**Compact servomotor with built-in drive**

**Who needs it**
- Builders of packaging, labelling and handling machines, who now wire a separate drive cabinet for each small axis.
- They want one sealed brushless motor that holds its own drive and position sensing and takes commands over a CAN bus.

**Performance**
- 0.35 N m continuous at 3,000 rpm; 0.60 N m for moments, to start and stop.
- 24 V DC supply, 130 W input at rated load. The supply cannot take braking energy back.
- Position resolved to 0.1° or finer.
- Shaft load: 40 N radial at 12 mm from the mounting face, or 20 N axial.
- The shaft may turn freely without power. The machine's emergency stop opens the supply line.

**Size and mass**
- 57 mm frame: body no more than 58 mm square, connectors and port closures excepted.
- With connectors, without mating plugs: 170 mm behind the mounting face, 80 mm wide, 85 mm high.
- 1.7 kg at most.

**Must fit**
- Face: four M5 holes at 45° on a 40 mm circle, at least 4.5 mm of thread; pilot 22 mm, 2.4 mm high.
- Plain shaft, 8 mm, 25 mm long.
- Bus: five-pin M12 plug, A-coded.
- Four digital inputs, two analogue inputs, four outputs; power and signal cables leave to the rear.
- Micro-USB for setting up, reached without opening the body.

**Environment**
- Up to 40 °C, with splashes of water and oil. IP65 for the body; the shaft end faces into the machine.

**Volume and supply**
- 12,000 a year.
- We wind, machine, grind and assemble electronics. Regular suppliers cover castings, forgings, extrusions, sheet metal, sintered parts, plastics, rubber, magnets, springs and cable.

**Design reasoning**

**What the shaft asks for**

Rated output is 0.35 N m × 314 rad/s = 110 W. Of the 130 W input, 20 W is left for all losses, and the body must shed it.

The 40 N side load acts 18.5 mm ahead of the front bearing's middle. With 78.8 mm between bearings, the front one carries 40 × (78.8 + 18.5) / 78.8 = 49 N and the rear one 9 N. Bending in the 8 mm journal is 32 × 740 N mm / (π × 8³) = 15 MPa. Stiffness, fits and assembly therefore decide the shaft, and strength does not.

**Everything in one line**

A drive box on top of the motor would have 85 − 57 = 28 mm of height. It would need a sealed opening for the phase leads and a cable to the encoder. I put the drive behind the motor instead. The phases then join by plug-in pins, and the encoder reader is soldered straight to the control board.

From the face back come a 16 mm flange, a 50 mm stator stack, a 24.5 mm drive housing and a 50 mm rear cover, 140.5 mm in all. The rear-facing ports end at 152 mm.

**The stack is the outer wall**

A 2 mm tube round the stator would leave 54 mm for the sheets inside the 58 mm limit. Torque goes roughly with diameter squared, so (54 / 57.2)² = 0.89 of it would remain, with one more joint in the heat path. The laminations are therefore 57.2 mm square and painted on the outside.

The body has about 0.035 m² of surface. At 10 W/m²K, 20 W raises it by 20 / (0.035 × 10) = 57 K in still air. The mounting plate will lower that, but this needs a test. At 40 °C it makes 97 °C, which burns at a touch. A guard on the motor itself would break the 58 mm limit. The motor therefore needs a vented guard in the machine; the buyer has yet to agree to fit one. The test will be run with such a guard on.

**Rotor and winding**

The rotor is 24 mm across and its core is 47 mm long. Rated torque needs a gap shear of 0.35 / (2π × 0.012² × 0.047) = 8 kPa, and the momentary torque 14 kPa. Ferrite has about a third of neodymium's flux and would need about three times the current, so nine times the copper loss. I use two neodymium rings under a 0.2 mm stainless sleeve, with a 0.45 mm air gap.

Four poles run against six slots. Each tooth carries 23 turns of 0.9 mm wire, and opposite coils are in series. I estimate 0.053 N m per ampere of peak phase current, still to be tested. That means 6.6 A at rated torque and about 11 A for moments. Copper loss is 3 × 4.7² × 0.22 Ω = 15 W hot.

Back-EMF at 3,000 rpm is 0.053 / 1.5 × 314 = 11 V. With the winding's own drop, a phase needs about 13 V of the 13.4 V that a 24 V supply can give it. More turns would save current but miss the speed.

**Holding the shaft**

A 608 bearing in front is the fixed one. Its outer ring sits between a lip in the flange and a pressed pilot ring, its inner ring between a shaft shoulder and a bonded brass collar. Bearing and pilot ring share one bore, so the pilot is true to the shaft.

The slim 688 at the rear slides in the housing against a 13 N wave spring. The stack's length varies by up to 0.25 mm, and a chosen shim takes that up. At 49 N the 608 is loaded to under 2% of its dynamic rating, so grease will set its life.

**Clamping and sealing a bare stack**

Three ring-shaped end sheets at each end of the stack form a recess 1.5 mm deep. The castings' 1.3 mm spigots enter it with 0.03 mm of radial play, which keeps the air gap even. The castings bear on the stack metal to metal. Outside that land, a rubber bead of 1.3 mm lies in a 1.0 mm gap.

Two M3 × 80 screws on one diagonal clamp flange, stack and housing. The other diagonal holds the cover's two screws, so the cover comes off without loosening the motor. I plan 2,100 N in each tie screw, which is 2,100 / 5.03 mm² = 417 MPa, about 65% of yield for class 8.8.

A 65 mm dowel clocks flange, stack and housing. It enters the housing 8 mm before home, while the phase pins engage only in the last 3.4 mm, so no contact meets its socket out of line.

**Cooling and stacking the boards**

The winding, the power transistors and the encoder each want a board close by. This gives three boards. A ring on the rear insulator joins the coils and carries the Hall sensors. The power board lies in front of the bearing wall, and the control board behind it. The Hall sensors, capacitors, chopper and control chips are not in the model yet.

Eight transistors, six for the phases and two for the supply, press on the bearing wall through a thermal pad, 1.0 mm thick in a 0.8 mm gap. The wall leads their heat to the grooved outside of the housing.

When braking lifts the drive's own rail to 57 V, a chopper feeds a 15 Ω resistor that the machine builder fits from the power port's third contact to minus. It takes 57² / 15 = 217 W, against 0.60 × 314 = 188 W from the shaft. But a 24 V supply that cannot take energy back must not see 57 V. The two supply transistors therefore stand between the line and that rail, and their controller shuts them as soon as current turns back. Logic and outputs are fed from the line ahead of them, so they stay at 24 V.

**Reading the angle**

A magnet on the shaft's end with a magnetic sensor would be the smallest encoder. But a supply lead with 13 A at 10 mm distance makes 0.26 mT, which turns a 40 mT sensor field by up to 0.4°. An optical disc does not feel it. Its 1,024 lines give 4,096 counts, or 0.088° each. The hub stops on a shaft shoulder, and the reading gap is 1.5 mm, where the reader allows 1 to 2 mm. The stack can shift it by 0.25 mm and the board's usual ±10% by 0.16 mm; the other tolerances must still be added.

**Making 12,000 a year**

- **Flange, housing and cover** are die-cast in A380, since they are mostly thin wall, posts and pockets. All have draft and are machined only at seats, joints and holes. The housing's grooves open to the rear, so the die draws them; only the side with the USB port needs a slide.
- **Sheets** are stamped from M400-50A strip in a die that interlocks them. The rear half of the stack is turned half round, which evens out the strip's thickness.
- **Insulators** are moulded in glass-filled nylon, with draft on the slot liners.
- **Shaft, core and rings** are turned; the shaft is then ground.
- **Gaskets, cover seal and USB stopper** are compression moulded in nitrile.
- **Bought parts** include bearings, magnets, wire, terminals, connectors, code disc, reader, screws and dowels.

**Leads, assembly and service**

None of the motor's own leads runs outside. Inside the cover, four harnesses end in plugs on the boards. Their loops let the cover come 35 mm off, enough to reach the plugs, and a moulded cup keeps the slack off the code disc.

The stator is wound and varnished, and the rotor is balanced and magnetised whole. The front bearing, pilot ring and dowel go into the flange, then the rotor and its collar. The stator is lowered over the rotor and the rear bearing pressed on. The housing follows with its power board already fitted, and the tie screws close the joint. Control board, code wheel, guard, plugs and cover come next, then the USB stopper and the label. The stopper folds down on a tab and stays tethered by a peg.

**Check against the brief**

- **0.35 N m at 3,000 rpm on 24 V:** to be tested; the voltage margin is only about 0.4 V; fewer turns would widen it.
- **0.60 N m for moments:** to be tested. On 24 V it will not be there for driving at full speed. The buyer must say whether starts need it there; if so, the winding must change.
- **130 W input:** to be tested; 110 W output and 15 W in copper leave 5 W for the rest. Those losses must be worked out first; lower-loss sheet would cut them.
- **Braking energy:** to be tested; the supply transistors keep it off the line, and the resistor takes 217 W against 188 W on paper, but only with the machine's resistor fitted, which is still to be asked of the buyer.
- **Position:** met, 0.088° against 0.1°.
- **40 N radial:** met, 15 MPa in the shaft, or 45 MPa if notches triple it; C45 endures over 200 MPa.
- **20 N axial:** met both ways; with preload the 608 carries 33 N at most, of about 340 N allowed. A push above the 13 N preload takes up the front bearing's play, so the shaft shifts slightly.
- **Free shaft, outside emergency stop:** met; there is no brake.
- **Body 58 mm square:** met, 57.4 mm over the painted flange.
- **Envelope:** met, 152 of 170 mm long, 72 of 80 mm wide, 77 of 85 mm high.
- **Mass:** met, about 1.5 of 1.7 kg.
- **Face, pilot, shaft:** met, with 5.5 mm of full M5 thread, a 21.97 × 2.4 mm pilot and 25 mm of shaft, its first 1.6 mm inside the collar.
- **Bus, signals, USB:** met at the connectors, with leads for all ten signals; the circuits are still to be drawn.
- **40 °C:** to be tested; the body may reach 97 °C. Nitrile seals end at about 100 °C and many board parts at 85 °C, so both need higher grades. The nylon insulators limit the winding to about 130 °C, and a thermistor between two coils watches it.
- **IP65:** to be tested. The shaft has only the bearing's own seal, and the USB port is open while its flap is down. The twin connector also needs a seal between hood and base, which the model lacks.

One more danger: swapped supply leads can burst the drive's capacitors. The two supply transistors block them too. A plain diode would drop about 0.7 V and take 0.7 × 13.4 / 24 = 0.4 V from each phase, which is the whole margin. The pair has about 10 mΩ when hot and takes 5.4 A × 0.010 Ω × 13.4 / 24 = 0.03 V.

design.py (build123d, millimetres) builds the pieces and their assembly, and ends with product, the parts list, where each made piece names the folder of its shop programs. Its other words: bodies: what moves as one, the first standing still; joins: how the copies of a body hold; joints: a tree, each at 0 in the pose drawn; flexible: thin and springy; cables: drawn only; order: each copy with the way it comes from, and how far; show: about six seconds of the product at work; stands: false if it is held, hung or bolted down; mounted: what a wall, door or bench holds; in_place: wound, tied or threaded where it sits; limbs: a latch, tab or flap that bends as part of its piece; carries: the load of its use; yearly: how many are made in a year; spec: the ratings, loads, sizes and flows of such a product; drives: what moves each axis; tools: tool points with their payload. Part 1 of 2:

FILE: design.py
"""Brushless servomotor, 57 mm square, with built-in drive, optical encoder and CAN bus.

Pieces are drawn in the motor's own frame: Z along the shaft from the front face to the rear,
Y up, X toward the side with the USB stopper and the M12 connector.
"""

import functools
import math

from build123d import *


# ---- Body
SIDE, CORNER = 57.2, 4
FLANGE_L, STACK_L, HOUSING_L, COVER_L = 16, 50, 24.5, 50
HOUSING_Z = FLANGE_L + STACK_L
COVER_Z = HOUSING_Z + HOUSING_L
STOCK = 0.3  # left on cast faces that are machined
LEAD_IN = 0.3
SCREW_XY = 24.8  # two tie screws on one diagonal, the cover's two screws on the other
BORE_DRAFT, BOSS_DRAFT, BLEND = 1.5, 3, 0.55

# ---- Mounting face: 4 x M5 on a 40 circle, pilot 22 x 2.4, shaft 8 x 25
MOUNT_PCD, MOUNT_M, MOUNT_THREAD, MOUNT_DRILLED = 40, 5, 5.8, 7.3
PILOT_D, PILOT_H, PILOT_BORE, PILOT_EDGE = 21.97, 2.4, 14, 0.5
SHAFT_D, SHAFT_OUT, SHAFT_EDGE = 7.985, 25, 0.5
INDEX_AT, INDEX_D = (-21.5, 21.5), 2
INDEX_DEPTH = 2
FLANGE_SIDE, FLANGE_DRAFT, FLANGE_EDGE = 57.3, 0.5, 0.8

# ---- Joints of flange and housing with the stack
SPIGOT_D, SPIGOT_H, CAVITY_D = 51.4, 1.3, 49.2
LAND, LAND_R = 52, 12
GASKET_BEAD, GASKET_GAP, GASKET_WEB, GASKET_SIDE = 1.3, 1, 0.8, 57
BEAD_OUT = GASKET_BEAD / 2 + 0.1
TIE_M, TIE_L, TIE_END, TIE_HOLE, TIE_THREAD, TIE_DRILLED = 3, 80, 18, 3.4, 6, 7.5
# The dowel enters the housing 8 before home, the phase pins their sockets at 3.4 and the Hall header at 2.8
DOWEL_D, DOWEL_L, DOWEL_IN, DOWEL_PRESS, DOWEL_HOLE, DOWEL_SINK = 3, 65, 6, 2.98, 3.1, 4.1
DOWEL_SOCKET = DOWEL_L - STACK_L - DOWEL_IN + 0.8
TAP_DRILL = {2.5: 2.05, 3: 2.5, 5: 4.2, 6: 5, 14: 13}
PITCH = {2.5: 0.45, 3: 0.5, 5: 0.8, 6: 1, 14: 1}

# ---- Bearings and the inside of the flange
BEARING_BORE = 8
FRONT_D, FRONT_W, FRONT_RACE, FRONT_Z = 22, 7, 12.5, 3  # 608
REAR_D, REAR_W, REAR_RACE = 16, 5, 10.6  # 688
FRONT_SEAT = FRONT_Z + FRONT_W
FRONT_LIP_D, REAR_LIP_D, LIP = 19, 12, 1.5
FRONT_WALL, FRONT_BOSS_D, MOUNT_BOSS_D, RIB_TOP, RIB_W = 3, 27, 8.2, 10.2, 2.4
POCKET_R, LOBE_X, LOBE_Y, WEB_W, POCKET_DRAFT = 23.7, (10, 17.2), 24.4, 5.6, 2.5
FLANGE_CORE_XY, FLANGE_CORE_D, FLANGE_CORE_DEPTH = 20.8, 3.6, 11
PILOT_PRESS_D, PILOT_RELIEF = 22.05, 0.5
COLLAR_D, COLLAR_OUT, COLLAR_BORE, COLLAR_EDGE = 12, 1.6, 8.03, 0.5
SHIM_T, WAVE_GAP, WAVE_T, WAVE_BORE, WAVE_D, WAVE_PRELOAD = 0.5, 0.9, 0.2, 13, 15.8, 0.4

# ---- Stator: 6 slots, 100 sheets
# The press gauges the strip and counts the sheets to the stack's length, within 0.25
SHEET, SHEETS, END_SHEETS = 0.5, 100, 3
LAMINATIONS = SHEETS - 2 * END_SHEETS
INTERLOCK_XY, INTERLOCK_D, INTERLOCK_H = 20.4, 2, 0.3
KEY_ANGLE, KEY_W, KEY_R, KEY_PLAY = 30, 1.6, 24.8, 0.15  # the notch in one slot that clocks the insulator
TEETH, STATOR_BORE, YOKE_R, TOOTH_W, SHOE_R, SLOT_MOUTH = 6, 24.9, 24.1, 6.4, 13.3, 2.6
END_BORE = SPIGOT_D + 0.06
CORE_Z, CORE_L = FLANGE_L + END_SHEETS * SHEET, STACK_L - 2 * END_SHEETS * SHEET
LINER_T, LINER_PLAY, LINER_DRAFT, LINER_L = 1.3, 0.03, 0.5, 23.1
CAP_H, CAP_R, CHEEK_H, CHEEK_W, RIM_H, RIM_LEDGE = 1.6, 1.15, 5.5, 11, 6.5, 0.1
LUG_ANGLE, LUG_W, LUG_H = 180, 2, 2.2  # clocks the Hall board
TERMINAL_R, TERMINAL_OFFSET, TERMINAL_D, TERMINAL_PRESS, TERMINAL_IN, TERMINAL_OUT, TERMINAL_HOLE = 22, 1.35, 1.2, 1.19, 3.4, 0.8, 1.45
HOLDER_R, HOLDER_W, HOLDER_H, HOOK_T = (20.55, 23.7), 5.6, 5.1, 0.45
WIRE, WIRE_PITCH, ROWS, INNER_ROW = 0.9, 0.95, (7, 6), 15.1  # rows of each pair of layers
WIRE_BEND = CAP_R + WIRE / 2
LEAD_H, LEAD_BEND, LEAD_OUT = HOLDER_H + HOOK_T + WIRE / 2, 1, 0.8
THERMISTOR_R, THERMISTOR_ANGLE, THERMISTOR_D, THERMISTOR_L = 18.6, 330, 2.5, 5
THERMISTOR_PITCH, THERMISTOR_LEAD, THERMISTOR_HOLE = 1.3, 0.35, 0.6

# ---- The mark in the laminations' rim; the rear half of the stack is turned half round, which evens out the strip's thickness
MARK_Y, MARK_W = -21.2, 2.4  # the end sheets have none
MARK_DEPTH = 0.6

# ---- Rotor: 4 poles, 24 across, 0.45 air gap
JOURNAL_D = 8.004  # k5
SHOULDER_D, BODY_D, BODY_EDGE, NECK_D, TAIL_D = 12, 9.975, 0.2, 7.6, 5.98
FLAT_Y, FLAT_L = 2.5, 6
BODY_PRESS_D, CORE_GRIP = 10.04, 7  # the core slides over the body and is tight for this length only
ROTOR_BORE, ROTOR_CORE_D = 10, 19
# The rings are magnetised in place with four poles of 63 degrees, which cog least against six slots
MAGNET_RINGS, MAGNET_D, BOND = 2, 23.5, 0.05
MAGNET_L = CORE_L / MAGNET_RINGS - BOND
SLEEVE_D, SLEEVE_WALL, RING_L = 24, 0.2, 2.5
SENSE_D, SENSE_L = 23, 2
CENTRE_D = 2.2

# ---- Drive housing, from the stack's rear face
HOUSING_BAND, HOUSING_DRAFT = 1.5, 1
GROOVES, GROOVE_PITCH, GROOVE_START, TOP_GROOVE_START = 9, 4.5, 2.7, 21
GROOVE_W, GROOVE_DEPTH, GROOVE_DRAFT, GROOVE_FLANK = 2.2, 1.5, 0.5, 8
USB_Z = 11.4
STOPPER_W, STOPPER_H, STOPPER_R, STOPPER_T = 11.5, 18, 3.5, 1.5
TAB_W, TAB_END, TAB_HOLE, TAB_HOLE_Y, STOPPER_LAND = 5, 15, 1.5, 12.5, 0.8
STOPPER_X = SIDE / 2 - 0.2
PEG_D, PEG_L, PEG_HOLE, PEG_DRILLED, TAB_HOLE_DEPTH, PLUG_LEAD = 3.5, 4, 3, 5, 3, 0.6
# The port passes the largest Micro-USB overmould, 10.6 x 8.5
PORT_W, PORT_H, PORT_R, PORT_DEPTH, PLUG_L, PLUG_GRIP, PLUG_WALL = 9.2, 12, 1.6, 6, 3.2, 0.25, 1.6

# ---- Boards and the inside of the housing
BOARD_T = 1.6
HALL_D, HALL_BORE, HALL_Z = 47.6, 12, CORE_Z + CORE_L + RIM_H
POWER_D, POWER_BORE, POWER_Z = 47.4, REAR_D + 0.6, 12.7  # it passes over the rear bearing
CONTROL_W, CONTROL_CORNER, CONTROL_BORE, CONTROL_Z = 46, 9, 9, 29.5
FET_W, FET_H, PAD_T, PAD_GAP = 3.3, 1, 1, 0.8
WALL_Z, WALL_T = POWER_Z + BOARD_T + FET_H + PAD_GAP, 2.5
REAR_Z = WALL_Z + 0.7
REAR_FLOOR = REAR_Z + REAR_W + SHIM_T + WAVE_GAP
REAR_BOSS_D, RECESS_D, RECESS_DRAFT, RING_D, RING_H = 21, 46.6, 2, 49, 4.3
HOUSING_CORE_D, HOUSING_CORE_DEPTH = 4.8, 18  # they also take the last sheet's interlocks
WINDOW_R, WINDOW_X, WINDOW_Y = (11.15, 22.3), 3.2, -4.6
POST_R, POST_ANGLES, POST_D = 20.3, (90, 205, 335), 6
POST_M, POST_THREAD, POST_DRILLED, POST_HOLE, POST_SCREW_L = 2.5, 5.5, 7.5, 2.7, 6
PIN_ANGLES, PIN_BOSS_D, PIN_BOSS_TOP = (233, 307), 5.8, CONTROL_Z - 0.3  # two pins centre the encoder's reader
PIN_D, PIN_L, PIN_IN, PIN_PRESS, PIN_FIT = 2.5, 8, 3.7, 2.48, 2.55
PAD_R, PAD_ARC = (9.3, 18.8), 108
BRIDGE_ANGLES, FET_R, FET_OFFSET, PHASE_AT = (232, 270, 308), 15.8, 2.2, (20.4, -3.6)
LINE_FET_R = 11  # two more transistors, in the supply line, let no current back
PHASE_PIN_D, PHASE_SOCKET_D, PHASE_SOCKET_H, PHASE_HOLE, SOCKET_HOLE = 1.5, 3, 4, 1.7, 2.2
HEADER_PITCH, HEADER_PIN, SOCKET_H, SOCKET_FLOOR, SOCKET_FUNNEL, MATING_PLAY = 1.27, 0.4, 4.4, 1, 0.35, 0.6
HALL_HEADER_AT, HALL_HEADER_ROWS = (-9.5, 12), 3
STACKER_AT, STACKER_ROWS = (-17, 2.4), 10
SUPPLY_R, SUPPLY_ANGLE, SUPPLY_W, SUPPLY_T, SUPPLY_H, SUPPLY_PITCH, SUPPLY_HOLE = 17.6, 52, 11.9, 5.3, 10.7, 3.5, 1.8
SUPPLY_PLUG_H = 11.5
NOSE_GRIP = 0.03
USB_X, USB_W, USB_L, USB_H = POWER_D / 2, 7.5, 5, 2.6
GH_PITCH, GH_T, GH_H, GH_PLUG_H = 1.25, 4.25, 4.05, 3.2
IN_R, IN_ANGLE, IN_WAYS = 20.5, 135, 7
OUT_R, OUT_ANGLE, OUT_WAYS = 19.5, 180, 4
CAN_R, CAN_ANGLE, CAN_WAYS = 19.5, 0, 3

# ---- Encoder: 1024 lines, 4096 counts a turn
# The hub stops on the shaft's neck; the stack's length moves the gap by 0.25 at most
TRACK_R, READER_W, READER_H, READER_GAP = 10.4, 4, 1.05, 1.5
DISC_D, DISC_BORE, DISC_T = 24, 8.05, 0.3
DISC_Z = HOUSING_Z + CONTROL_Z + BOARD_T + READER_H + READER_GAP
HUB_D, HUB_L, HUB_BORE, HUB_NOSE_D, HUB_NOSE_L, HUB_SCREW_M, HUB_SCREW_L = 14, 7, 6, 8, 1, 3, 4
SHAFT_END = DISC_Z + DISC_T + HUB_L
GUARD_D, GUARD_T, GUARD_BAR, SPACER_L, SPACER_AF = 28.6, 1.5, 8.8, 12, 5
SKIRT_T, SKIRT_L, SKIRT_DRAFT = 1.4, 10, 1

# ---- Rear cover, from the housing's rear face
COVER_SIDE, COVER_CORNER, COVER_DRAFT, COVER_EDGE = 56.4, 3.6, 1.25, 0.6
EAR_T, RELIEF_XY, RELIEF_R, RELIEF_DRAFT = 3.3, 20.9, 3.8, 0.7
COVER_M, COVER_SCREW_L = 3, 10
EARTH_AT, EARTH_M, EARTH_SINK = (-10.5, 11.5), 6, 7
COVER_THREAD, COVER_DRILLED, EARTH_THREAD, EARTH_DRILLED, EARTH_BOSS_D, EARTH_BOSS_L = 8, 9.5, 8, 10, 11, 13.2
COVER_INSIDE, COVER_BACK, RELIEF_WALL, COVER_PAD, MOUTH_STOCK = 49.5, 2.7, 2.5, 1.5, 0.7
ROOM_R, SEAL_CORD, SEAL_OUT, SEAL_GROOVE_W, SEAL_GROOVE_DEPTH = 2, 1, 0.85, 1.3, 0.75
NUBS, NUB_D, NUB_H = 16, 1.45, 0.4

# ---- Twin M16 connector
TWIN_Z, TWIN_SEAT_Y, TWIN_SEAT_W, TWIN_SEAT_R = 114.5, 27.1, 26.4, 3.4
BASE_W, BASE_R, BASE_TOP = 25, 2.5, 35.5
TWIN_HOLE, BASE_SCREW_XY, BASE_M, BASE_SCREW_L, BASE_FLOOR, BASE_WALL = 15, 8.5, 2.5, 8, 3.8, 1.3
BASE_RIM, BASE_SILL, BASE_GASKET_W, BASE_GASKET_BORE, BASE_GASKET_T, BASE_GASKET_GAP = 0.9, 33, 22.4, 18.5, 1, 0.8
BUSH_L, BUSH_WALL, BUSH_FLANGE_D, BUSH_FLANGE_T = 5.5, 1, 17, 0.7
PORT_X, PORT_Y, PORT_D, PORT_L, PORT_BORE = 11.2, 39.3, 16, 7, 13
PORT_NOSE_D, PORT_NOSE_L, PORT_RELIEF = 14.6, 2, 0.8
# The hood is two barrels that taper into one flat nose. Its sections: z, a barrel's x and y, its diameter, and the dip between the two
BARREL = (PORT_X, PORT_Y, 18.4, 1.2)
HOOD = ((98, 10.3, PORT_Y, 11.6, 0.05), (128, 11.1, PORT_Y, 17.7, 1.1), (134, *BARREL), (145, *BARREL))
HOOD_NOSE, HOOD_EDGE = 3.2, 1
HOOD_SCREW_Z, HOOD_SINK_D, HOOD_BOSS_D, HOOD_BOSS_TOP, HOOD_NOTCH_W = 102.5, 5.2, 7, 46, 1.8
HOOD_WALL, HOOD_BACK, HOOD_SCREW_L, HOOD_POST_D = 1.5, 4, 6, 4.6
INSERT_L, INSERT_FLOOR, CONTACT_L = 14, 6, 13
SIGNAL_PINS, SIGNAL_PCD, CENTRE_PCD, SIGNAL_PIN_D, CENTRE_PIN_D = 12, 9.4, 3.8, 0.8, 1.25
POWER_PCD, POWER_PIN_D = 5.6, 2
INSERT_WALL, INSERT_RIB = 0.8, 0.9

# ---- M12 connector, IEC 61076-2-101, A-coded
M12_Z, M12_SEAT_X, M12_SEAT_D = 125.3, 26.9, 21
M12_AF, M12_FLANGE_D, M12_FLANGE_T, M12_STEP_D, M12_STEP_L, M12_D, M12_L, M12_BORE = 18, 20, 3, 14.5, 2.5, 12, 16.5, 10
M12_PCD, M12_PIN_D = 5, 1
M12_M, M12_BACK, M12_CORD = 14, 7, 1.2

# ---- Label
LABEL_L, LABEL_H, LABEL_T, LABEL_R, LABEL_Z = 34, 48.5, 0.15, 1.2, 48

UP = (Align.CENTER, Align.CENTER, Align.MIN)
DOWN = (Align.CENTER, Align.CENTER, Align.MAX)


def tan(degrees):
    return math.tan(math.radians(degrees))


def polar(r, degrees):
    return r * math.cos(math.radians(degrees)), r * math.sin(math.radians(degrees))


def corners(xy):
    return [(xy, xy), (-xy, xy), (-xy, -xy), (xy, -xy)]


def level(z):
    return Plane.XY.offset(z)


MOUNT_HOLES = [polar(MOUNT_PCD / 2, 45 + 90 * k) for k in range(4)]
EARS, TIES = corners(SCREW_XY)[::2], corners(SCREW_XY)[1::2]
DOWEL_AT = EARS[0]
POSTS = [polar(POST_R, a) for a in POST_ANGLES]
GUARD_POSTS = POSTS[1:]
BOARD_PINS = [polar(POST_R, a) for a in PIN_ANGLES]
INTERLOCKS = corners(INTERLOCK_XY)
PHASES = [tuple(Vector(PHASE_AT).rotate(Axis.Z, a))[:2] for a in BRIDGE_ANGLES]
SLOT_ANGLES = [(k + 0.5) * 360 / TEETH for k in range(TEETH)]
TOOTH_ANGLES = [k * 360 / TEETH for k in range(TEETH)]


# ---------------------------------------------------------------- Tools that features are cut with


def turned(*profile):
    """A solid of revolution about Z through (radius, z) corners."""
    with BuildPart() as solid:
        with BuildSketch(Plane.XZ):
            with BuildLine():
                Polyline(*profile, close=True)
            make_face()
        revolve(axis=Axis.Z)
    return solid.part


def ring(outside, bore, length, edge=0.0, lead=0.0):
    """A ring on z = 0, with chamfers on its rims (edge) and at its bore (lead)."""
    with BuildPart() as part:
        with BuildSketch():
            Circle(outside / 2)
            Circle(bore / 2, mode=Mode.SUBTRACT)
        extrude(amount=length)
        for d, size in ((outside, edge), (bore, lead)):
            if size:
                chamfer([e for e in part.edges().filter_by(GeomType.CIRCLE) if abs(e.radius - d / 2) < 1e-6], size)
    return part.part


def drilled(d, depth):
    """A hole from z = 0 downward that ends in a 118 degree point."""
    return turned((0, 0), (d / 2, 0), (d / 2, -depth), (0, -depth - d / 2 / tan(59)))


def tapped(m, thread, depth, sink=0.0):
    """A blind tapped hole from z = 0 downward, with a countersink of that diameter."""
    core = TAP_DRILL[m] / 2
    mouth = [(sink / 2, 0), (m / 2, (m - sink) / 2)] if sink else [(m / 2, 0)]
    return turned((0, 0), *mouth, (m / 2, -thread), (core, -thread), (core, -depth), (0, -depth - core / tan(59)))


def cored(d, depth, draft=BOSS_DRAFT, blend=BLEND):
    """A core pin from z = 0 downward."""
    with BuildPart() as pin:
        add(turned((0, 0), (d / 2, 0), (d / 2 - depth * tan(draft), -depth), (0, -depth)))
        if blend:
            fillet(pin.edges().sort_by(Axis.Z)[0], blend)
    return pin.part


def seat(d, depth):
    """A bored seat from z = 0 downward, with its lead-in."""
    return turned((0, 0), (d / 2 + LEAD_IN, 0), (d / 2, -LEAD_IN), (d / 2, -depth), (0, -depth))


def cord(path, d):
    """A round cord along a closed path."""
    with BuildPart() as ring_of_cord:
        with BuildSketch(Plane(path @ 0, z_dir=path % 0)):
            Circle(d / 2)
        sweep(path=path)
    return ring_of_cord.part


def facing_front(points, z):
    """Places for holes that go in from the front."""
    return [Location((x, y, z), (180, 0, 0)) for x, y in points]


def facing_rear(points, z):
    return [Location((x, y, z)) for x, y in points]


def round_spigot(d, height):
    """What the cutter takes away round a spigot that stands on z = 0."""
    return turned((d / 2, 0), (SIDE, 0), (SIDE, height + 0.1), (d / 2 - LEAD_IN - 0.1, height + 0.1), (d / 2, height - LEAD_IN))


def stack_joint():
    """What the cutter takes away at a face that meets the stack on z = 0: spigot, lead-ins, land and gasket rebate."""
    with BuildPart() as cut:
        add(round_spigot(SPIGOT_D, SPIGOT_H))
        add(cavity_lead_in())
        with BuildSketch():
            Circle(SIDE)
            RectangleRounded(LAND, LAND, LAND_R, mode=Mode.SUBTRACT)
        extrude(amount=-GASKET_GAP)
    return cut.part


def cavity_lead_in():
    """The chamfer inside a spigot that stands on z = 0."""
    mouth = CAVITY_D / 2 + LEAD_IN
    return turned((0, SPIGOT_H), (mouth, SPIGOT_H), (mouth - 2 * LEAD_IN, SPIGOT_H - 2 * LEAD_IN), (0, SPIGOT_H - 2 * LEAD_IN))


def cast_spigot():
    """The spigot as cast, on a land at z = 0."""
    root = SPIGOT_D / 2 + STOCK
    return turned((0, 0), (root + SPIGOT_H * tan(BOSS_DRAFT), 0), (root, SPIGOT_H), (0, SPIGOT_H))


# ---------------------------------------------------------------- Front flange


def flange_pocket():
    """The pocket on +Y, between two ribs; its two lobes reach through the spigot into the corners."""
    with BuildPart() as pocket:
        with BuildSketch(level(FRONT_WALL)) as outline:
            Circle(POCKET_R)
            with Locations((-sum(LOBE_X) / 2, 0), (sum(LOBE_X) / 2, 0)):
                Rectangle(LOBE_X[1] - LOBE_X[0], LOBE_Y, align=(Align.CENTER, Align.MIN))
            Circle(FRONT_BOSS_D / 2, mode=Mode.SUBTRACT)
            with Locations((0, RIB_W / math.sqrt(2))):
                Rectangle(SIDE, SIDE, rotation=45, align=(Align.MIN, Align.MIN), mode=Mode.INTERSECT)
            with PolarLocations(MOUNT_PCD / 2, 4, 45):
                Circle(MOUNT_BOSS_D / 2, mode=Mode.SUBTRACT)
                Rectangle(SIDE, WEB_W, align=(Align.MIN, Align.CENTER), mode=Mode.SUBTRACT)
            fillet(outline.vertices(), 1)
        extrude(amount=FLANGE_L)
        draft(pocket.faces().sort_by(Axis.Z)[1:-1], level(RIB_TOP), -POCKET_DRAFT)
        fillet(pocket.faces().sort_by(Axis.Z)[0].edges(), BLEND)
    return pocket.part


@functools.cache
def flange_casting():
    back = FLANGE_L + STOCK
    with BuildPart() as casting:
        with BuildSketch(level(back)):
            RectangleRounded(FLANGE_SIDE, FLANGE_SIDE, CORNER)
        extrude(amount=-back - STOCK, taper=FLANGE_DRAFT)
        chamfer(casting.faces().sort_by(Axis.Z)[0].edges(), FLANGE_EDGE + STOCK)
        with Locations((0, 0, FLANGE_L)):
            add(cast_spigot())
        # Room for the coil ends, round the bearing boss
        with Locations((0, 0, FLANGE_L + SPIGOT_H)):
            add(cored(CAVITY_D, FLANGE_L + SPIGOT_H - RIB_TOP, BORE_DRAFT, 0), mode=Mode.SUBTRACT)
        with BuildSketch(level(RIB_TOP)):
            Circle(FRONT_BOSS_D / 2 - 0.3)
        extrude(amount=FRONT_SEAT + LIP - RIB_TOP, taper=BOSS_DRAFT)
        # Four pockets between the ribs that carry the M5 bosses
        with PolarLocations(0, 4):
            add(flange_pocket(), mode=Mode.SUBTRACT)
        # Cored holes
        with Locations(*facing_front([(0, 0)], -STOCK)):
            add(cored(FRONT_D - 2 * STOCK, FRONT_SEAT, BORE_DRAFT), mode=Mode.SUBTRACT)
        with Locations((0, 0, FRONT_SEAT + LIP)):
            add(cored(FRONT_LIP_D, LIP + STOCK, blend=0), mode=Mode.SUBTRACT)
        with Locations(*facing_front(MOUNT_HOLES, -STOCK)):
            add(cored(TAP_DRILL[MOUNT_M] - 2 * STOCK, MOUNT_DRILLED), mode=Mode.SUBTRACT)
        with Locations(*facing_rear(corners(FLANGE_CORE_XY), back)):
            add(cored(FLANGE_CORE_D, FLANGE_CORE_DEPTH, BORE_DRAFT), mode=Mode.SUBTRACT)
    return casting.part


def make_front_flange():
    with BuildPart() as flange:
        add(flange_casting())
        split(bisect_by=Plane.XY)
        with Locations((0, 0, FLANGE_L)):
            add(stack_joint(), mode=Mode.SUBTRACT)
        with Locations(*facing_front([(0, 0)], 0)):
            add(seat(FRONT_D, FRONT_SEAT), mode=Mode.SUBTRACT)
        with Locations(*facing_front(MOUNT_HOLES, 0)):
            add(tapped(MOUNT_M, MOUNT_THREAD, MOUNT_DRILLED, MOUNT_M + 2 * LEAD_IN), mode=Mode.SUBTRACT)
        with Locations(*facing_front([INDEX_AT], 0)):
            add(drilled(INDEX_D, INDEX_DEPTH), mode=Mode.SUBTRACT)
        with Locations(*facing_rear(TIES, FLANGE_L - GASKET_GAP)):
            add(tapped(TIE_M, TIE_THREAD, TIE_DRILLED, TIE_M + LEAD_IN), mode=Mode.SUBTRACT)
        with Locations(*facing_rear([DOWEL_AT], FLANGE_L)):
            add(drilled(DOWEL_PRESS, DOWEL_IN + 1), mode=Mode.SUBTRACT)
    return flange.part


def make_pilot_ring():
    """Centres the motor in its machine and shuts the front bearing in. z = 0 is the front face."""
    bore, rim, press, edge = PILOT_BORE / 2, PILOT_D / 2, PILOT_PRESS_D / 2, PILOT_EDGE
    with BuildPart() as pilot:
        add(turned((bore + edge, -PILOT_H), (rim - edge, -PILOT_H), (rim, edge - PILOT_H), (rim, 0), (press, 0.2),
                   (press, FRONT_Z - LEAD_IN), (press - LEAD_IN, FRONT_Z), (bore, FRONT_Z), (bore, edge - PILOT_H)))
        # Relief that keeps it off the bearing's seal
        with Locations((0, 0, FRONT_Z)):
            Cylinder(FRONT_LIP_D / 2, PILOT_RELIEF, align=DOWN, mode=Mode.SUBTRACT)
    return pilot.part


def make_collar():
    return ring(COLLAR_D, COLLAR_BORE, COLLAR_OUT + FRONT_Z, COLLAR_EDGE, LEAD_IN)


def make_stack_gasket():
    """Only its round bead is squeezed, by about 400 N of the tie screws' 4200; the thinner web rings the screws and fills the seam. z = 0 is its middle."""
    with BuildSketch() as line:
        RectangleRounded(LAND + 2 * BEAD_OUT, LAND + 2 * BEAD_OUT, LAND_R + BEAD_OUT)
    with BuildPart() as gasket:
        with BuildSketch():
            RectangleRounded(GASKET_SIDE, GASKET_SIDE, CORNER)
            add(line.sketch, mode=Mode.SUBTRACT)
            with Locations(*corners(SCREW_XY)):
                Circle(DOWEL_HOLE / 2, mode=Mode.SUBTRACT)
        extrude(amount=GASKET_WEB / 2, both=True)
        add(cord(line.sketch.wire(), GASKET_BEAD))
    return gasket.part


# ---------------------------------------------------------------- Stator


def slot_corners(inset, mouth, start):
    """Corners (x, y, radius) of the slot that lies along +X, drawn in by inset; its mouth begins at x = start."""
    half = math.radians(180 / TEETH)
    yoke, flank, shoe = YOKE_R - inset, TOOTH_W / 2 + inset, SHOE_R + inset
    turn = lambda u, v: (u * math.cos(half) + v * math.sin(half), u * math.sin(half) - v * math.cos(half))
    root_r = 0.5
    touch = math.asin((flank + root_r) / (yoke - root_r))
    upper = [(start, mouth / 2, 0), ((shoe - mouth / 2 * math.sin(half)) / math.cos(half), mouth / 2, 0.3), (*turn(shoe, flank), 0.3),
             (*turn((yoke - flank * math.sin(touch)) / math.cos(touch), flank), root_r)]
    return [(x, -y, r) for x, y, r in upper] + [(yoke / math.cos(half - touch), 0, yoke - 1)] + upper[::-1]


def slot_face(inset, mouth, start):
    points = slot_corners(inset, mouth, start)
    with BuildSketch() as slot:
        Polygon(*[p[:2] for p in points], align=None)
        for x, y, r in points:
            if r:
                fillet(slot.vertices().sort_by_distance((x, y, 0))[0], r)
    return slot.sketch.face()


def sheet_outline(dowel_holes):
    with BuildSketch() as outline:
        RectangleRounded(SIDE, SIDE, CORNER)
        with Locations(*TIES):
            Circle(TIE_HOLE / 2, mode=Mode.SUBTRACT)
        with Locations(*dowel_holes):
            Circle(DOWEL_HOLE / 2, mode=Mode.SUBTRACT)
    return outline.sketch


def interlocked(outline):
    """A sheet with four half-sheared pegs, which the die presses into the pits of the next sheet"""
    with BuildPart() as sheet:
        extrude(outline, amount=SHEET)
        with Locations(*facing_rear(INTERLOCKS, SHEET)):
            Cylinder(INTERLOCK_D / 2, INTERLOCK_H, align=UP)
        with Locations(*INTERLOCKS):
            Cylinder(INTERLOCK_D / 2, INTERLOCK_H, align=UP, mode=Mode.SUBTRACT)
    return sheet.part


def make_lamination():
    """It has a dowel hole in two corners, since the rear half of the stack is turned half round."""
    slot = slot_face(0, SLOT_MOUTH, STATOR_BORE / 2 - 1)
    with BuildSketch() as outline:
        add(sheet_outline(EARS))
        Circle(STATOR_BORE / 2, mode=Mode.SUBTRACT)
        with PolarLocations(0, TEETH, SLOT_ANGLES[0]):
            add(slot, mode=Mode.SUBTRACT)
        with PolarLocations(KEY_R + KEY_PLAY, 1, KEY_ANGLE):
            RectangleRounded(3, KEY_W + 2 * KEY_PLAY, 0.3, align=(Align.MAX, Align.CENTER), mode=Mode.SUBTRACT)
        with Locations((SIDE / 2, MARK_Y)):
            RectangleRounded(2 * MARK_DEPTH, MARK_W, 0.3, mode=Mode.SUBTRACT)
    return interlocked(outline.sketch)


def make_end_sheet():
    """Three at each end of the stack; their bore takes the spigot, and their one dowel hole lets the stator on one way only."""
    with BuildSketch() as outline:
        add(sheet_outline([DOWEL_AT]))
        Circle(END_BORE / 2, mode=Mode.SUBTRACT)
    return interlocked(outline.sketch)


def slot_liner():
    """The thin wall that reaches into one slot, from z = 0 downward."""
    lean = LINER_L * tan(LINER_DRAFT)
    start = SHOE_R - 1
    with BuildPart() as liner:
        loft([slot_face(LINER_PLAY, SLOT_MOUTH, start), Pos(0, 0, -LINER_L) * slot_face(LINER_PLAY + lean, SLOT_MOUTH, start + lean)], ruled=True)
        loft([slot_face(LINER_T, SLOT_MOUTH + 0.7, start - 1), Pos(0, 0, -LINER_L) * slot_face(LINER_T - lean, SLOT_MOUTH + 0.7 + 2 * lean, start - 1)],
             ruled=True, mode=Mode.SUBTRACT)
    return liner.part


def tooth_cap():
    """The saddle over the end of the tooth along +X, with the cheek that keeps the wire off the rotor."""
    half, inner = TOOTH_W / 2 + LINER_T, STATOR_BORE / 2 + 0.95
    with BuildPart() as cap:
        with BuildSketch(Plane.YZ.offset(inner + 0.5)) as saddle:
            Trapezoid(2 * half, CAP_H, 89, align=(Align.CENTER, Align.MIN))
            fillet(saddle.vertices().group_by(Axis.Y)[-1], CAP_R)
        extrude(amount=YOKE_R - LINER_T - inner - 0.3)
        with BuildSketch():
            with Locations(((inner + SHOE_R + LINER_T) / 2, 0)):
                Rectangle(SHOE_R + LINER_T - inner, CHEEK_W)
        extrude(amount=CHEEK_H, taper=1)
    return cap.part


@functools.cache
def make_insulator():
    """One on each end of the teeth, which end at z = 0."""
    rim_out, rim_in, lean = YOKE_R + RIM_LEDGE, YOKE_R - LINER_T, RIM_H * tan(1)
    with BuildPart() as insulator:
        add(turned((rim_in, 0), (rim_out, 0), (rim_out - lean, RIM_H), (rim_in + lean, RIM_H)))
        with PolarLocations(0, TEETH):
            add(tooth_cap())
        with PolarLocations(0, TEETH, SLOT_ANGLES[0]):
            add(slot_liner())
        # A rib on one liner lets it into the stack one way only, and a lug on the rim does the same for the Hall board
        with BuildSketch():
            with PolarLocations(KEY_R, 1, KEY_ANGLE + 180):
                RectangleRounded(KEY_R - YOKE_R + 0.7, KEY_W, 0.4, align=(Align.MAX, Align.CENTER))
        extrude(amount=-LINER_L, taper=LINER_DRAFT)
        with BuildSketch(level(RIM_H)):
            Circle(rim_out - lean)
            Circle(rim_in + lean, mode=Mode.SUBTRACT)
            Rectangle(SIDE, LUG_W, rotation=LUG_ANGLE, align=(Align.MIN, Align.CENTER), mode=Mode.INTERSECT)
        extrude(amount=LUG_H, taper=1)
        # A holder for two terminals over each slot
        with BuildSketch():
            with PolarLocations(sum(HOLDER_R) / 2, TEETH, SLOT_ANGLES[0]):
                RectangleRounded(HOLDER_R[1] - HOLDER_R[0], HOLDER_W, 1.4)
        extrude(amount=HOLDER_H, taper=LINER_DRAFT)
        with Locations(*facing_rear(TERMINALS, HOLDER_H)):
            Hole(TERMINAL_PRESS / 2, TERMINAL_IN + 0.2)
    return insulator.part


def coil_turns():
    """Corners of the wire round the tooth along +X, which runs from z = 0 to CORE_L: 23 turns in four layers."""
    row = lambda k: INNER_ROW + (ROWS[0] - k) * WIRE_PITCH
    side = lambda layer: TOOTH_W / 2 + LINER_T + WIRE / 2 + layer * WIRE_PITCH
    end = lambda layer: CAP_H + WIRE / 2 + layer * WIRE_PITCH
    turns = [(1, 0)]
    for pair, rows in enumerate(ROWS):
        turns += [(k, 2 * pair) for k in range(2, rows + 1)] + [(k, 2 * pair + 1) for k in range(rows - 1, 0, -1)]
    slope = WIRE_PITCH / (CORE_L + 2 * end(0))
    points = [(row(0) + slope * (LEAD_H - end(0)), side(0), CORE_L + LEAD_H)]
    for (k, layer), (_, following) in zip(turns, turns[1:] + turns[-1:]):
        points += [(row(k), side(layer), -end(layer)), (row(k), -side(layer), -end(layer)),
                   (row(k), -side(layer), CORE_L + end(layer)), (row(k), side(following), CORE_L + end(layer))]
    return [Vector(p) for p in points[:-2] + [(*points[-2][:2], CORE_L + LEAD_H)]]


def coil_end(side):
    """The start (side 1) or the finish (side -1) of that coil: its terminal's place, and the way that the wire runs to the hook beside it."""
    rise = coil_turns()[0 if side > 0 else -1]
    pin = Vector(TERMINAL_R, -side * TERMINAL_OFFSET, rise.Z).rotate(Axis.Z, side * SLOT_ANGLES[0])
    aside = math.asin((TERMINAL_D + WIRE) / 2 / (pin - rise).length)
    return pin, (pin - rise).rotate(Axis.Z, side * math.degrees(aside)) * math.cos(aside)


def terminal_places():
    """(x, y) and turn of the terminals: start and finish of each coil."""
    ends = [(side, *coil_end(side)) for side in (1, -1)]
    return [(tuple(pin.rotate(Axis.Z, a))[:2], a + math.degrees(math.atan2(way.Y, way.X)) + side * 90) for a in TOOTH_ANGLES for side, pin, way in ends]


TERMINALS = [place for place, _ in terminal_places()]
THERMISTOR_LEADS = [polar(THERMISTOR_R + side * THERMISTOR_PITCH / 2, THERMISTOR_ANGLE) for side in (-1, 1)]


def make_coil():
    turns = coil_turns()
    start, finish = (rise + way + way.normalized() * LEAD_OUT for rise, (_, way) in ((turns[0], coil_end(1)), (turns[-1], coil_end(-1))))
    points = [start, *turns, finish]
    radii = [LEAD_BEND, *[WIRE_BEND] * (len(turns) - 2), LEAD_BEND]
    edges, last = [], points[0]
    for before, corner, after, radius in zip(points, points[1:], points[2:], radii):
        come, go = (corner - before).normalized(), (after - corner).normalized()
        back = radius * tan(come.get_angle(go) / 2)
        edges += [Edge.make_line(last, corner - come * back), Edge.make_tangent_arc(corner - come * back, come, corner + go * back)]
        last = corner + go * back
    path = Wire([*edges, Edge.make_line(last, points[-1])])
    with BuildPart() as coil:
        with BuildSketch(Plane(points[0], z_dir=points[1] - points[0])):
            Circle(WIRE / 2)
        sweep(path=path, clean=False)
    return coil.part


def make_terminal():
    """A pin with a hook on its +X side that the winder lays the wire in; the hook stops on the holder at z = 0."""
    with BuildPart() as terminal:
        with Locations((0, 0, -TERMINAL_IN)):
            Cylinder(TERMINAL_D / 2, TERMINAL_IN - HOLDER_H + RIM_H + BOARD_T + TERMINAL_OUT, align=UP)
        chamfer(terminal.edges().filter_by(GeomType.CIRCLE), TERMINAL_D / 3)
        with BuildSketch(Plane.XZ):
            Rectangle(TERMINAL_D / 2 + WIRE + HOOK_T, HOOK_T + WIRE - 0.1, align=(Align.MIN, Align.MIN))
            with Locations((0, HOOK_T)):
                Rectangle(TERMINAL_D / 2 + WIRE, WIRE, align=(Align.MIN, Align.MIN), mode=Mode.SUBTRACT)
        extrude(amount=WIRE / 2, both=True)
    return terminal.part


def make_thermistor():
    """A bead on two leads; z = 0 is the bead's middle, level with the ends of the teeth."""
    with BuildPart() as thermistor:
        Cylinder(THERMISTOR_D / 2, THERMISTOR_L)
        fillet(thermistor.edges().filter_by(GeomType.CIRCLE), 0.4 * THERMISTOR_D)
        with GridLocations(THERMISTOR_PITCH, 0, 2, 1):
            Cylinder(THERMISTOR_LEAD / 2, RIM_H + BOARD_T + TERMINAL_OUT, align=UP)
    return thermistor.part


def make_label():
    with BuildPart() as label:
        with BuildSketch():
            RectangleRounded(LABEL_L, LABEL_H, LABEL_R)
        extrude(amount=LABEL_T)
    return label.part


# ---------------------------------------------------------------- Rotor


def shaft_steps():
    """(diameter, from z, to z) of the shaft, from its tip."""
    rear = HOUSING_Z + REAR_Z
    ends = [-SHAFT_OUT, -COLLAR_OUT - 0.3, FRONT_SEAT, CORE_Z - RING_L, CORE_Z + CORE_GRIP, rear, rear + REAR_W + 0.5, DISC_Z + DISC_T - HUB_NOSE_L, SHAFT_END]
    return list(zip((SHAFT_D, JOURNAL_D, SHOULDER_D, BODY_PRESS_D, BODY_D, JOURNAL_D, NECK_D, TAIL_D), ends, ends[1:]))


def make_shaft():
    profile = [(d / 2, z) for d, start, end in shaft_steps() for z in (start, end)]
    with BuildPart() as shaft:
        add(turned((0, -SHAFT_OUT), *profile, (0, SHAFT_END)))
        rims = shaft.edges().filter_by(GeomType.CIRCLE).sort_by(Axis.Z)
        body_end, journal_end, neck_end = ([e for e in rims if abs(e.radius - d / 2) < 1e-6][-1] for d in (BODY_D, JOURNAL_D, NECK_D))
        chamfer([rims[0], rims[-1]], SHAFT_EDGE)
        chamfer([shaft.edges().sort_by_distance(e @ 0.5)[0] for e in (body_end, journal_end, neck_end)], BODY_EDGE)
        # Flat for the hub's set screw; the magnetiser sets the poles from it too
        with Locations((0, -FLAT_Y, SHAFT_END)):
            Box(TAIL_D, TAIL_D, FLAT_L, align=(Align.CENTER, Align.MAX, Align.MAX), mode=Mode.SUBTRACT)
        # Centre holes
        with Locations(*facing_front([(0, 0)], -SHAFT_OUT), (0, 0, SHAFT_END)):
            add(turned((0, 0), (CENTRE_D / 2, 0), (0, -CENTRE_D / 2 / tan(30))), mode=Mode.SUBTRACT)
    return shaft.part


def make_rotor_core():
    return ring(ROTOR_CORE_D, ROTOR_BORE, CORE_L, LEAD_IN, LEAD_IN)


def make_balance_ring():
    return ring(MAGNET_D, ROTOR_BORE, RING_L, LEAD_IN, LEAD_IN)


def make_magnet():
    """A plain ring, fitted unmagnetised: it has no poles to clock until the finished rotor is magnetised."""
    return ring(MAGNET_D, ROTOR_CORE_D + 2 * BOND, MAGNET_L, LEAD_IN, LEAD_IN)


def make_magnet_sleeve():
    return ring(SLEEVE_D, SLEEVE_D - 2 * SLEEVE_WALL, CORE_L + RING_L)


def make_sense_magnet():
    """Fitted unmagnetised, and magnetised in the same fixture and pulse as the rotor's rings, so that their poles are in line."""
    return ring(SENSE_D, ROTOR_BORE + BOND, SENSE_L, LEAD_IN)


def make_encoder_hub():
    """z = 0 is the face that the disc is bonded to."""
    with BuildPart() as hub:
        add(turned((HUB_BORE / 2 + LEAD_IN, -HUB_NOSE_L), (HUB_NOSE_D / 2 - LEAD_IN, -HUB_NOSE_L), (HUB_NOSE_D / 2, LEAD_IN - HUB_NOSE_L), (HUB_NOSE_D / 2, 0),
                   (HUB_D / 2, 0), (HUB_D / 2, HUB_L - LEAD_IN), (HUB_D / 2 - LEAD_IN, HUB_L), (HUB_BORE / 2, HUB_L), (HUB_BORE / 2, LEAD_IN - HUB_NOSE_L)))
        with BuildSketch(Plane.XZ):
            with Locations((0, HUB_L / 2)):
                Circle(HUB_SCREW_M / 2)
        extrude(amount=HUB_D, mode=Mode.SUBTRACT)
    return hub.part


def make_code_disc():
    return ring(DISC_D, DISC_BORE, DISC_T)


def make_lead_guard():
    """A cup round the code wheel that keeps the leads off it; its skirt reaches past the disc."""
    lean = SKIRT_L * tan(SKIRT_DRAFT)
    with BuildPart() as guard:
        with BuildSketch() as outline:
            Circle(GUARD_D / 2)
            with Locations((0, GUARD_POSTS[0][1])):
                SlotCenterToCenter(math.dist(*GUARD_POSTS), GUARD_BAR)
            fillet([v for v in outline.vertices() if abs(math.hypot(v.X, v.Y) - GUARD_D / 2) < 1e-6 and v.Y < -1], 2)
            with Locations(*GUARD_POSTS):
                Circle(POST_HOLE / 2, mode=Mode.SUBTRACT)
        extrude(amount=GUARD_T)
        outside, inside = GUARD_D / 2, GUARD_D / 2 - SKIRT_T
        add(turned((inside, 0), (outside, 0), (outside - lean, -SKIRT_L), (inside + lean, -SKIRT_L)))
        fillet([e for e in guard.edges().filter_by(GeomType.CIRCLE) if abs(e.radius - inside) < 1e-6], BLEND)
    return guard.part


def make_bearing(outside, width, race):
    """The inner ring, and the outer ring with its seals and the row of balls as one"""
    track, ball = (outside + BEARING_BORE) / 4, (outside + BEARING_BORE) / 4 - race / 2 + 0.4
    with BuildPart() as inner:
        add(ring(race, BEARING_BORE, width, lead=LEAD_IN))
        with Locations((0, 0, width / 2)):
            Torus(track, ball + 0.02, mode=Mode.SUBTRACT)
    with BuildPart() as outer:
        add(ring(outside, race + 0.4, width, LEAD_IN))
        with Locations((0, 0, width / 2)):
            Torus(track, ball)
    return inner.part, outer.part


def make_shim():
    return ring(WAVE_D, WAVE_BORE, SHIM_T)


def make_wave_spring():
    """Three waves, drawn at their free height."""
    rise = (WAVE_GAP + WAVE_PRELOAD - WAVE_T) / 2
    rims = [Edge.make_spline([Vector(*polar(d / 2, a), rise * (1 + math.cos(math.radians(3 * a)))) for a in range(0, 360, 10)], periodic=True)
            for d in (WAVE_BORE, WAVE_D)]
    with BuildPart() as spring:
        add(Solid.extrude(Face.make_surface_from_curves(*rims), (0, 0, WAVE_T)))
    return spring.part


# ---------------------------------------------------------------- Drive housing


def groove_row(start):
    """Nine cooling grooves in the +X side, open to the rear; they widen and deepen that way for the die."""
    length = HOUSING_L + 1 - start
    floor = SIDE / 2 - GROOVE_DEPTH - (start - GROOVE_START) * tan(GROOVE_DRAFT)
    near = GROOVE_W / 2 + (start - GROOVE_START) * tan(GROOVE_DRAFT)
    far = near + length * tan(GROOVE_DRAFT)
    with BuildPart() as groove:
        with BuildSketch(Plane((floor, 0, start), x_dir=(0, 1, 0), z_dir=(1, 0, tan(GROOVE_DRAFT)))):
            with BuildLine():
                flanks = Polyline((near, near), (far, length), (-far, length), (-near, near))
                TangentArc(flanks @ 1, flanks @ 0, tangent=flanks % 1)
            make_face()
        extrude(amount=GROOVE_DEPTH + 0.5, taper=-GROOVE_FLANK)
        fillet(groove.faces().sort_by(Axis.X)[0].edges().sort_by(Axis.Z)[:-1], BLEND)
    with BuildPart() as row:
        with GridLocations(0, GROOVE_PITCH, 1, GROOVES):
            add(groove.part)
    return row.part


def stopper_outline(more=0.0):
    with BuildSketch() as outline:
        RectangleRounded(STOPPER_W + 2 * more, STOPPER_H + 2 * more, STOPPER_R + more)
        with Locations((0, -TAB_END / 2)):
            SlotOverall(TAB_END + 2 * more, TAB_W + 2 * more, rotation=90)
    return outline.sketch


def side_plane(x, z):
    """On the +X side: its x runs to the front, its y up."""
    return Plane((x, 0, z), x_dir=(0, 0, -1), z_dir=(1, 0, 0))


def usb_side_grooves():
    """The grooves of the +X side, less the land that the stopper lies on."""
    with BuildPart() as grooves:
        add(groove_row(GROOVE_START))
        with BuildSketch(side_plane(SIDE / 2 - GROOVE_DEPTH - 0.5, USB_Z)):
            add(stopper_outline(STOPPER_LAND + 0.1))
        extrude(amount=GROOVE_DEPTH + 1.5, taper=BOSS_DRAFT, mode=Mode.SUBTRACT)
    return grooves.part


def usb_port_core():
    with BuildPart() as core:
        with BuildSketch(side_plane(SIDE / 2, USB_Z)):
            RectangleRounded(PORT_W - 2 * STOCK, PORT_H - 2 * STOCK, PORT_R)
        extrude(amount=-PORT_DEPTH - 1, taper=BOSS_DRAFT)
    return core.part


@functools.cache
def housing_casting():
    back, wall_back, ring_top = HOUSING_L + STOCK, WALL_Z + WALL_T, HOUSING_L + RING_H
    with BuildPart() as casting:
        with BuildSketch(level(HOUSING_BAND)) as band:
            RectangleRounded(SIDE, SIDE, CORNER)
        extrude(amount=back - HOUSING_BAND, taper=HOUSING_DRAFT)
        extrude(band.sketch, amount=-HOUSING_BAND - STOCK)
        with Locations(*facing_front([(0, 0)], 0)):
            add(cast_spigot())
        with BuildSketch(level(HOUSING_L)):
            Circle(RING_D / 2 + STOCK + RING_H * tan(BOSS_DRAFT))
        extrude(amount=RING_H, taper=BOSS_DRAFT)
        fillet(casting.faces().filter_by(Plane.XY).sort_by(Axis.Z)[-2].inner_wires()[0].edges(), BLEND)
        # Cooling grooves: long ones on three sides, short ones on top
        add(usb_side_grooves(), mode=Mode.SUBTRACT)
        add(groove_row(TOP_GROOVE_START), rotation=(0, 0, 90), mode=Mode.SUBTRACT)
        for side in (180, 270):
            add(groove_row(GROOVE_START), rotation=(0, 0, side), mode=Mode.SUBTRACT)
        # The rooms before and behind the bearing wall
        with Locations(*facing_front([(0, 0)], -SPIGOT_H)):
            add(cored(CAVITY_D, SPIGOT_H + WALL_Z, BORE_DRAFT), mode=Mode.SUBTRACT)
        with Locations((0, 0, ring_top)):
            add(cored(RECESS_D, ring_top - wall_back, RECESS_DRAFT), mode=Mode.SUBTRACT)
        with BuildSketch(level(wall_back)):
            Circle(REAR_BOSS_D / 2)
        extrude(amount=REAR_FLOOR + LIP - wall_back, taper=BOSS_DRAFT)
        fillet([e for e in casting.edges().filter_by(GeomType.CIRCLE) if abs(e.radius - REAR_BOSS_D / 2) < 1e-6], BLEND)
        # Posts for the power board, the control board and its two pins, each joined to the wall
        for angles, width, out, foot, top in ((POST_ANGLES, POST_D, 1.8, WALL_Z, POWER_Z + BOARD_T), (POST_ANGLES, POST_D, 0.8, wall_back, CONTROL_Z),
                                              (PIN_ANGLES, PIN_BOSS_D, 0.9, wall_back, PIN_BOSS_TOP)):
            with BuildSketch(level(foot)):
                with Locations(*[Location(polar(POST_R + out / 2, a), a) for a in angles]):
                    SlotCenterToCenter(out, width)
            extrude(amount=top - foot, taper=2)
        # Windows for the capacitors and the plugs
        with BuildSketch(level(wall_back)) as windows:
            Circle(WINDOW_R[1])
            Circle(WINDOW_R[0], mode=Mode.SUBTRACT)
            Rectangle(2 * WINDOW_X, SIDE, mode=Mode.SUBTRACT)
            with Locations((0, WINDOW_Y)):
                Rectangle(SIDE, SIDE, align=(Align.CENTER, Align.MAX), mode=Mode.SUBTRACT)
            fillet(windows.vertices(), 1.5)
        extrude(amount=-WALL_T, taper=BOSS_DRAFT, mode=Mode.SUBTRACT)
        # Cored holes
        with Locations(*facing_front([(0, 0)], WALL_Z)):
            add(cored(REAR_D - 2 * STOCK, REAR_FLOOR - STOCK - WALL_Z, 2), mode=Mode.SUBTRACT)
        with Locations((0, 0, REAR_FLOOR + LIP)):
            add(cored(REAR_LIP_D, LIP + STOCK, blend=0), mode=Mode.SUBTRACT)
        with Locations(*facing_front(INTERLOCKS, -STOCK)):
            add(cored(HOUSING_CORE_D, HOUSING_CORE_DEPTH, BORE_DRAFT), mode=Mode.SUBTRACT)
        add(usb_port_core(), mode=Mode.SUBTRACT)
    return casting.part

def make_drive_housing():
    with BuildPart() as housing:
        add(housing_casting())
        with Locations(*facing_front([(0, 0)], 0)):
            add(stack_joint(), mode=Mode.SUBTRACT)
        with Locations((0, 0, HOUSING_L)):
            add(round_spigot(RING_D, RING_H), mode=Mode.SUBTRACT)
        with Locations(*facing_front([(0, 0)], WALL_Z)):
            add(seat(REAR_D, REAR_FLOOR - WALL_Z), mode=Mode.SUBTRACT)
        with Locations(*facing_rear(TIES, HOUSING_L)):
            Hole(TIE_HOLE / 2, HOUSING_L)
        with Locations(*facing_front([DOWEL_AT], 0)):
            add(drilled(DOWEL_HOLE, DOWEL_SOCKET), mode=Mode.SUBTRACT)
        with Locations(*facing_front([DOWEL_AT], GASKET_GAP)):
            add(turned((0, 0), (DOWEL_SINK / 2, 0), (0, -DOWEL_SINK / 2)), mode=Mode.SUBTRACT)
        with Locations(*facing_rear(BOARD_PINS, PIN_BOSS_TOP)):
            add(drilled(PIN_PRESS, PIN_IN + 1), mode=Mode.SUBTRACT)
        # Groove of the cover's seal
        with BuildSketch(level(HOUSING_L)):
            add(mouth_outline(SEAL_OUT + SEAL_GROOVE_W / 2))
            add(mouth_outline(SEAL_OUT - SEAL_GROOVE_W / 2), mode=Mode.SUBTRACT)
        extrude(amount=-SEAL_GROOVE_DEPTH, mode=Mode.SUBTRACT)
        with Locations(*facing_rear(EARS, HOUSING_L)):
            add(tapped(COVER_M, COVER_THREAD, COVER_DRILLED), mode=Mode.SUBTRACT)
        with Locations(*facing_front(POSTS, POWER_Z + BOARD_T), *facing_rear(POSTS, CONTROL_Z)):
            add(tapped(POST_M, POST_THREAD, POST_DRILLED), mode=Mode.SUBTRACT)
        with BuildSketch(side_plane(SIDE / 2, USB_Z)):
            RectangleRounded(PORT_W, PORT_H, PORT_R)
        extrude(amount=-PORT_DEPTH, mode=Mode.SUBTRACT)
        # Blind hole for the peg that tethers the stopper
        with Locations(side_plane(SIDE / 2, USB_Z).location * Pos(0, -TAB_HOLE_Y)):
            add(drilled(PEG_HOLE, PEG_DRILLED), mode=Mode.SUBTRACT)
    return housing.part


def make_usb_stopper():
    """z = 0 is the face that lies on the housing."""
    with BuildPart() as stopper:
        with BuildSketch():
            add(stopper_outline())
        extrude(amount=STOPPER_T)
        # Hollow plug, larger than the port
        with BuildSketch():
            RectangleRounded(PORT_W + 2 * PLUG_GRIP, PORT_H + 2 * PLUG_GRIP, PORT_R + PLUG_GRIP)
            RectangleRounded(PORT_W - 2 * PLUG_WALL, PORT_H - 2 * PLUG_WALL, 0.8, mode=Mode.SUBTRACT)
        extrude(amount=-PLUG_L)
        chamfer(stopper.faces().sort_by(Axis.Z)[0].outer_wire().edges(), PLUG_LEAD)
        # A peg under the tab stays in the housing while the flap is open; a pin in the tab's hole pushes it home
        with Locations((0, -TAB_HOLE_Y)):
            Cylinder(PEG_D / 2, PEG_L, align=DOWN)
        chamfer(stopper.edges().sort_by(Axis.Z)[0], PLUG_LEAD)
        with Locations((0, -TAB_HOLE_Y, STOPPER_T)):
            Hole(TAB_HOLE / 2, TAB_HOLE_DEPTH)
    return stopper.part


def make_thermal_pad():
    with BuildPart() as pad:
        with BuildSketch() as outline:
            Circle(PAD_R[1])
            Circle(PAD_R[0], mode=Mode.SUBTRACT)
            Polygon((0, 0), polar(SIDE, 270 - PAD_ARC / 2), polar(SIDE, 270 + PAD_ARC / 2), align=None, mode=Mode.INTERSECT)
            fillet(outline.vertices(), 1)
        extrude(amount=PAD_T)
    return pad.part


# ---------------------------------------------------------------- Boards and their connectors


def tangential(r, angle, z=0.0):
    """A place at that radius and angle, with its x along the rim."""
    return Location((*polar(r, angle), z), angle - 90)


def fet_places():
    """(x, y, turn) of the high and the low transistor of each half bridge, then of the two in the supply line."""
    bridges = [(*tuple(Vector(FET_R, side * FET_OFFSET).rotate(Axis.Z, a))[:2], a + turn) for a in BRIDGE_ANGLES for side, turn in ((-1, 180), (1, 0))]
    return bridges + [(side * FET_OFFSET, -LINE_FET_R, 0) for side in (-1, 1)]


def supply_pins():
    return [tuple((tangential(SUPPLY_R, SUPPLY_ANGLE) * Pos(side * SUPPLY_PITCH, 0)).position)[:2] for side in (-1, 0, 1)]


def make_hall_board():
    with BuildPart() as board:
        with BuildSketch():
            Circle(HALL_D / 2)
            Circle(HALL_BORE / 2, mode=Mode.SUBTRACT)
            with PolarLocations(HALL_D / 2, 1, LUG_ANGLE):
                RectangleRounded(3, LUG_W + 2 * KEY_PLAY, 0.6, mode=Mode.SUBTRACT)
            for points, d in ((TERMINALS, TERMINAL_HOLE), (PHASES, PHASE_HOLE), (THERMISTOR_LEADS, THERMISTOR_HOLE)):
                with Locations(*points):
                    Circle(d / 2, mode=Mode.SUBTRACT)
        extrude(amount=BOARD_T)
    return board.part


def make_power_board():
    with BuildPart() as board:
        with BuildSketch():
            Circle(POWER_D / 2)
            Circle(POWER_BORE / 2, mode=Mode.SUBTRACT)
            for points, d in ((POSTS, POST_HOLE), (PHASES, SOCKET_HOLE), (supply_pins(), SUPPLY_HOLE)):
                with Locations(*points):
                    Circle(d / 2, mode=Mode.SUBTRACT)
        extrude(amount=BOARD_T)
    return board.part


def make_control_board():
    with BuildPart() as board:
        with BuildSketch() as outline:
            Rectangle(CONTROL_W, CONTROL_W)
            chamfer(outline.vertices(), CONTROL_CORNER)
            Circle(CONTROL_BORE / 2, mode=Mode.SUBTRACT)
            for points, d in ((POSTS, POST_HOLE), (BOARD_PINS, PIN_FIT)):
                with Locations(*points):
                    Circle(d / 2, mode=Mode.SUBTRACT)
            with Locations(tangential(SUPPLY_R, SUPPLY_ANGLE)):
                RectangleRounded(SUPPLY_W + 1.2, SUPPLY_T + 1.2, 2, mode=Mode.SUBTRACT)
        extrude(amount=BOARD_T)
    return board.part


def make_block(length, width, height):
    with BuildPart() as block:
        Box(length, width, height, align=UP)
    return block.part


def make_phase_pin(length):
    with BuildPart() as pin:
        Cylinder(PHASE_SOCKET_D / 2 - 0.2, 1, align=UP)
        with Locations((0, 0, -BOARD_T)):
            Cylinder(PHASE_PIN_D / 2, BOARD_T + length, align=UP)
        chamfer(pin.edges().sort_by(Axis.Z)[-1], 0.4)
    return pin.part


def make_phase_socket():
    with BuildPart() as socket:
        Cylinder(PHASE_SOCKET_D / 2, PHASE_SOCKET_H, align=UP)
        Cylinder(SOCKET_HOLE / 2 - 0.1, BOARD_T, align=DOWN)
        with Locations((0, 0, PHASE_SOCKET_H)):
            add(seat(PHASE_PIN_D, PHASE_SOCKET_H), mode=Mode.SUBTRACT)
    return socket.part


def make_header(rows, gap):
    """Two rows of pins along y that bridge the gap between two boards, into a socket."""
    with BuildPart() as header:
        Box(3.4, rows * HEADER_PITCH, gap - SOCKET_H - MATING_PLAY, align=UP)
        with GridLocations(HEADER_PITCH, HEADER_PITCH, 2, rows):
            Box(HEADER_PIN, HEADER_PIN, gap - SOCKET_FLOOR - MATING_PLAY, align=UP)
    return header.part


def make_header_socket(rows):
    with BuildPart() as socket:
        Box(3.1, rows * HEADER_PITCH + 0.4, SOCKET_H, align=UP)
        with Locations((0, 0, SOCKET_FLOOR)):
            with GridLocations(HEADER_PITCH, HEADER_PITCH, 2, rows):
                Box(HEADER_PIN, HEADER_PIN, SOCKET_H, align=UP, mode=Mode.SUBTRACT)
        with BuildSketch(level(SOCKET_H)):  # a funnel gathers each pin
            with GridLocations(HEADER_PITCH, HEADER_PITCH, 2, rows):
                Rectangle(HEADER_PIN + 2 * SOCKET_FUNNEL, HEADER_PIN + 2 * SOCKET_FUNNEL)
        extrude(amount=-SOCKET_FUNNEL, taper=45, mode=Mode.SUBTRACT)
    return socket.part


def make_usb_socket():
    """Micro-USB B; its mouth is at x = 0."""
    with BuildPart() as socket:
        with BuildSketch(Plane.YZ) as shell:
            Rectangle(USB_W, USB_H, align=(Align.CENTER, Align.MIN))
            chamfer(shell.vertices().group_by(Axis.Y)[0], 0.8)
        extrude(amount=-USB_L)
        with BuildSketch(Plane.YZ):
            offset(shell.sketch_local, -0.3, kind=Kind.INTERSECTION)
            with Locations((0, USB_H - 1)):
                Rectangle(5, 0.6, mode=Mode.SUBTRACT)
        extrude(amount=-3.5, mode=Mode.SUBTRACT)
    return socket.part


def supply_outline(less=0.0):
    """MR30: one end is round and the other has cut corners, which keys it."""
    with BuildSketch() as outline:
        Rectangle(SUPPLY_W - 2 * less, SUPPLY_T - 2 * less)
        fillet(outline.vertices().group_by(Axis.X)[-1], 2.5 - less)
        chamfer(outline.vertices().group_by(Axis.X)[0], 1.2)
    return outline.sketch
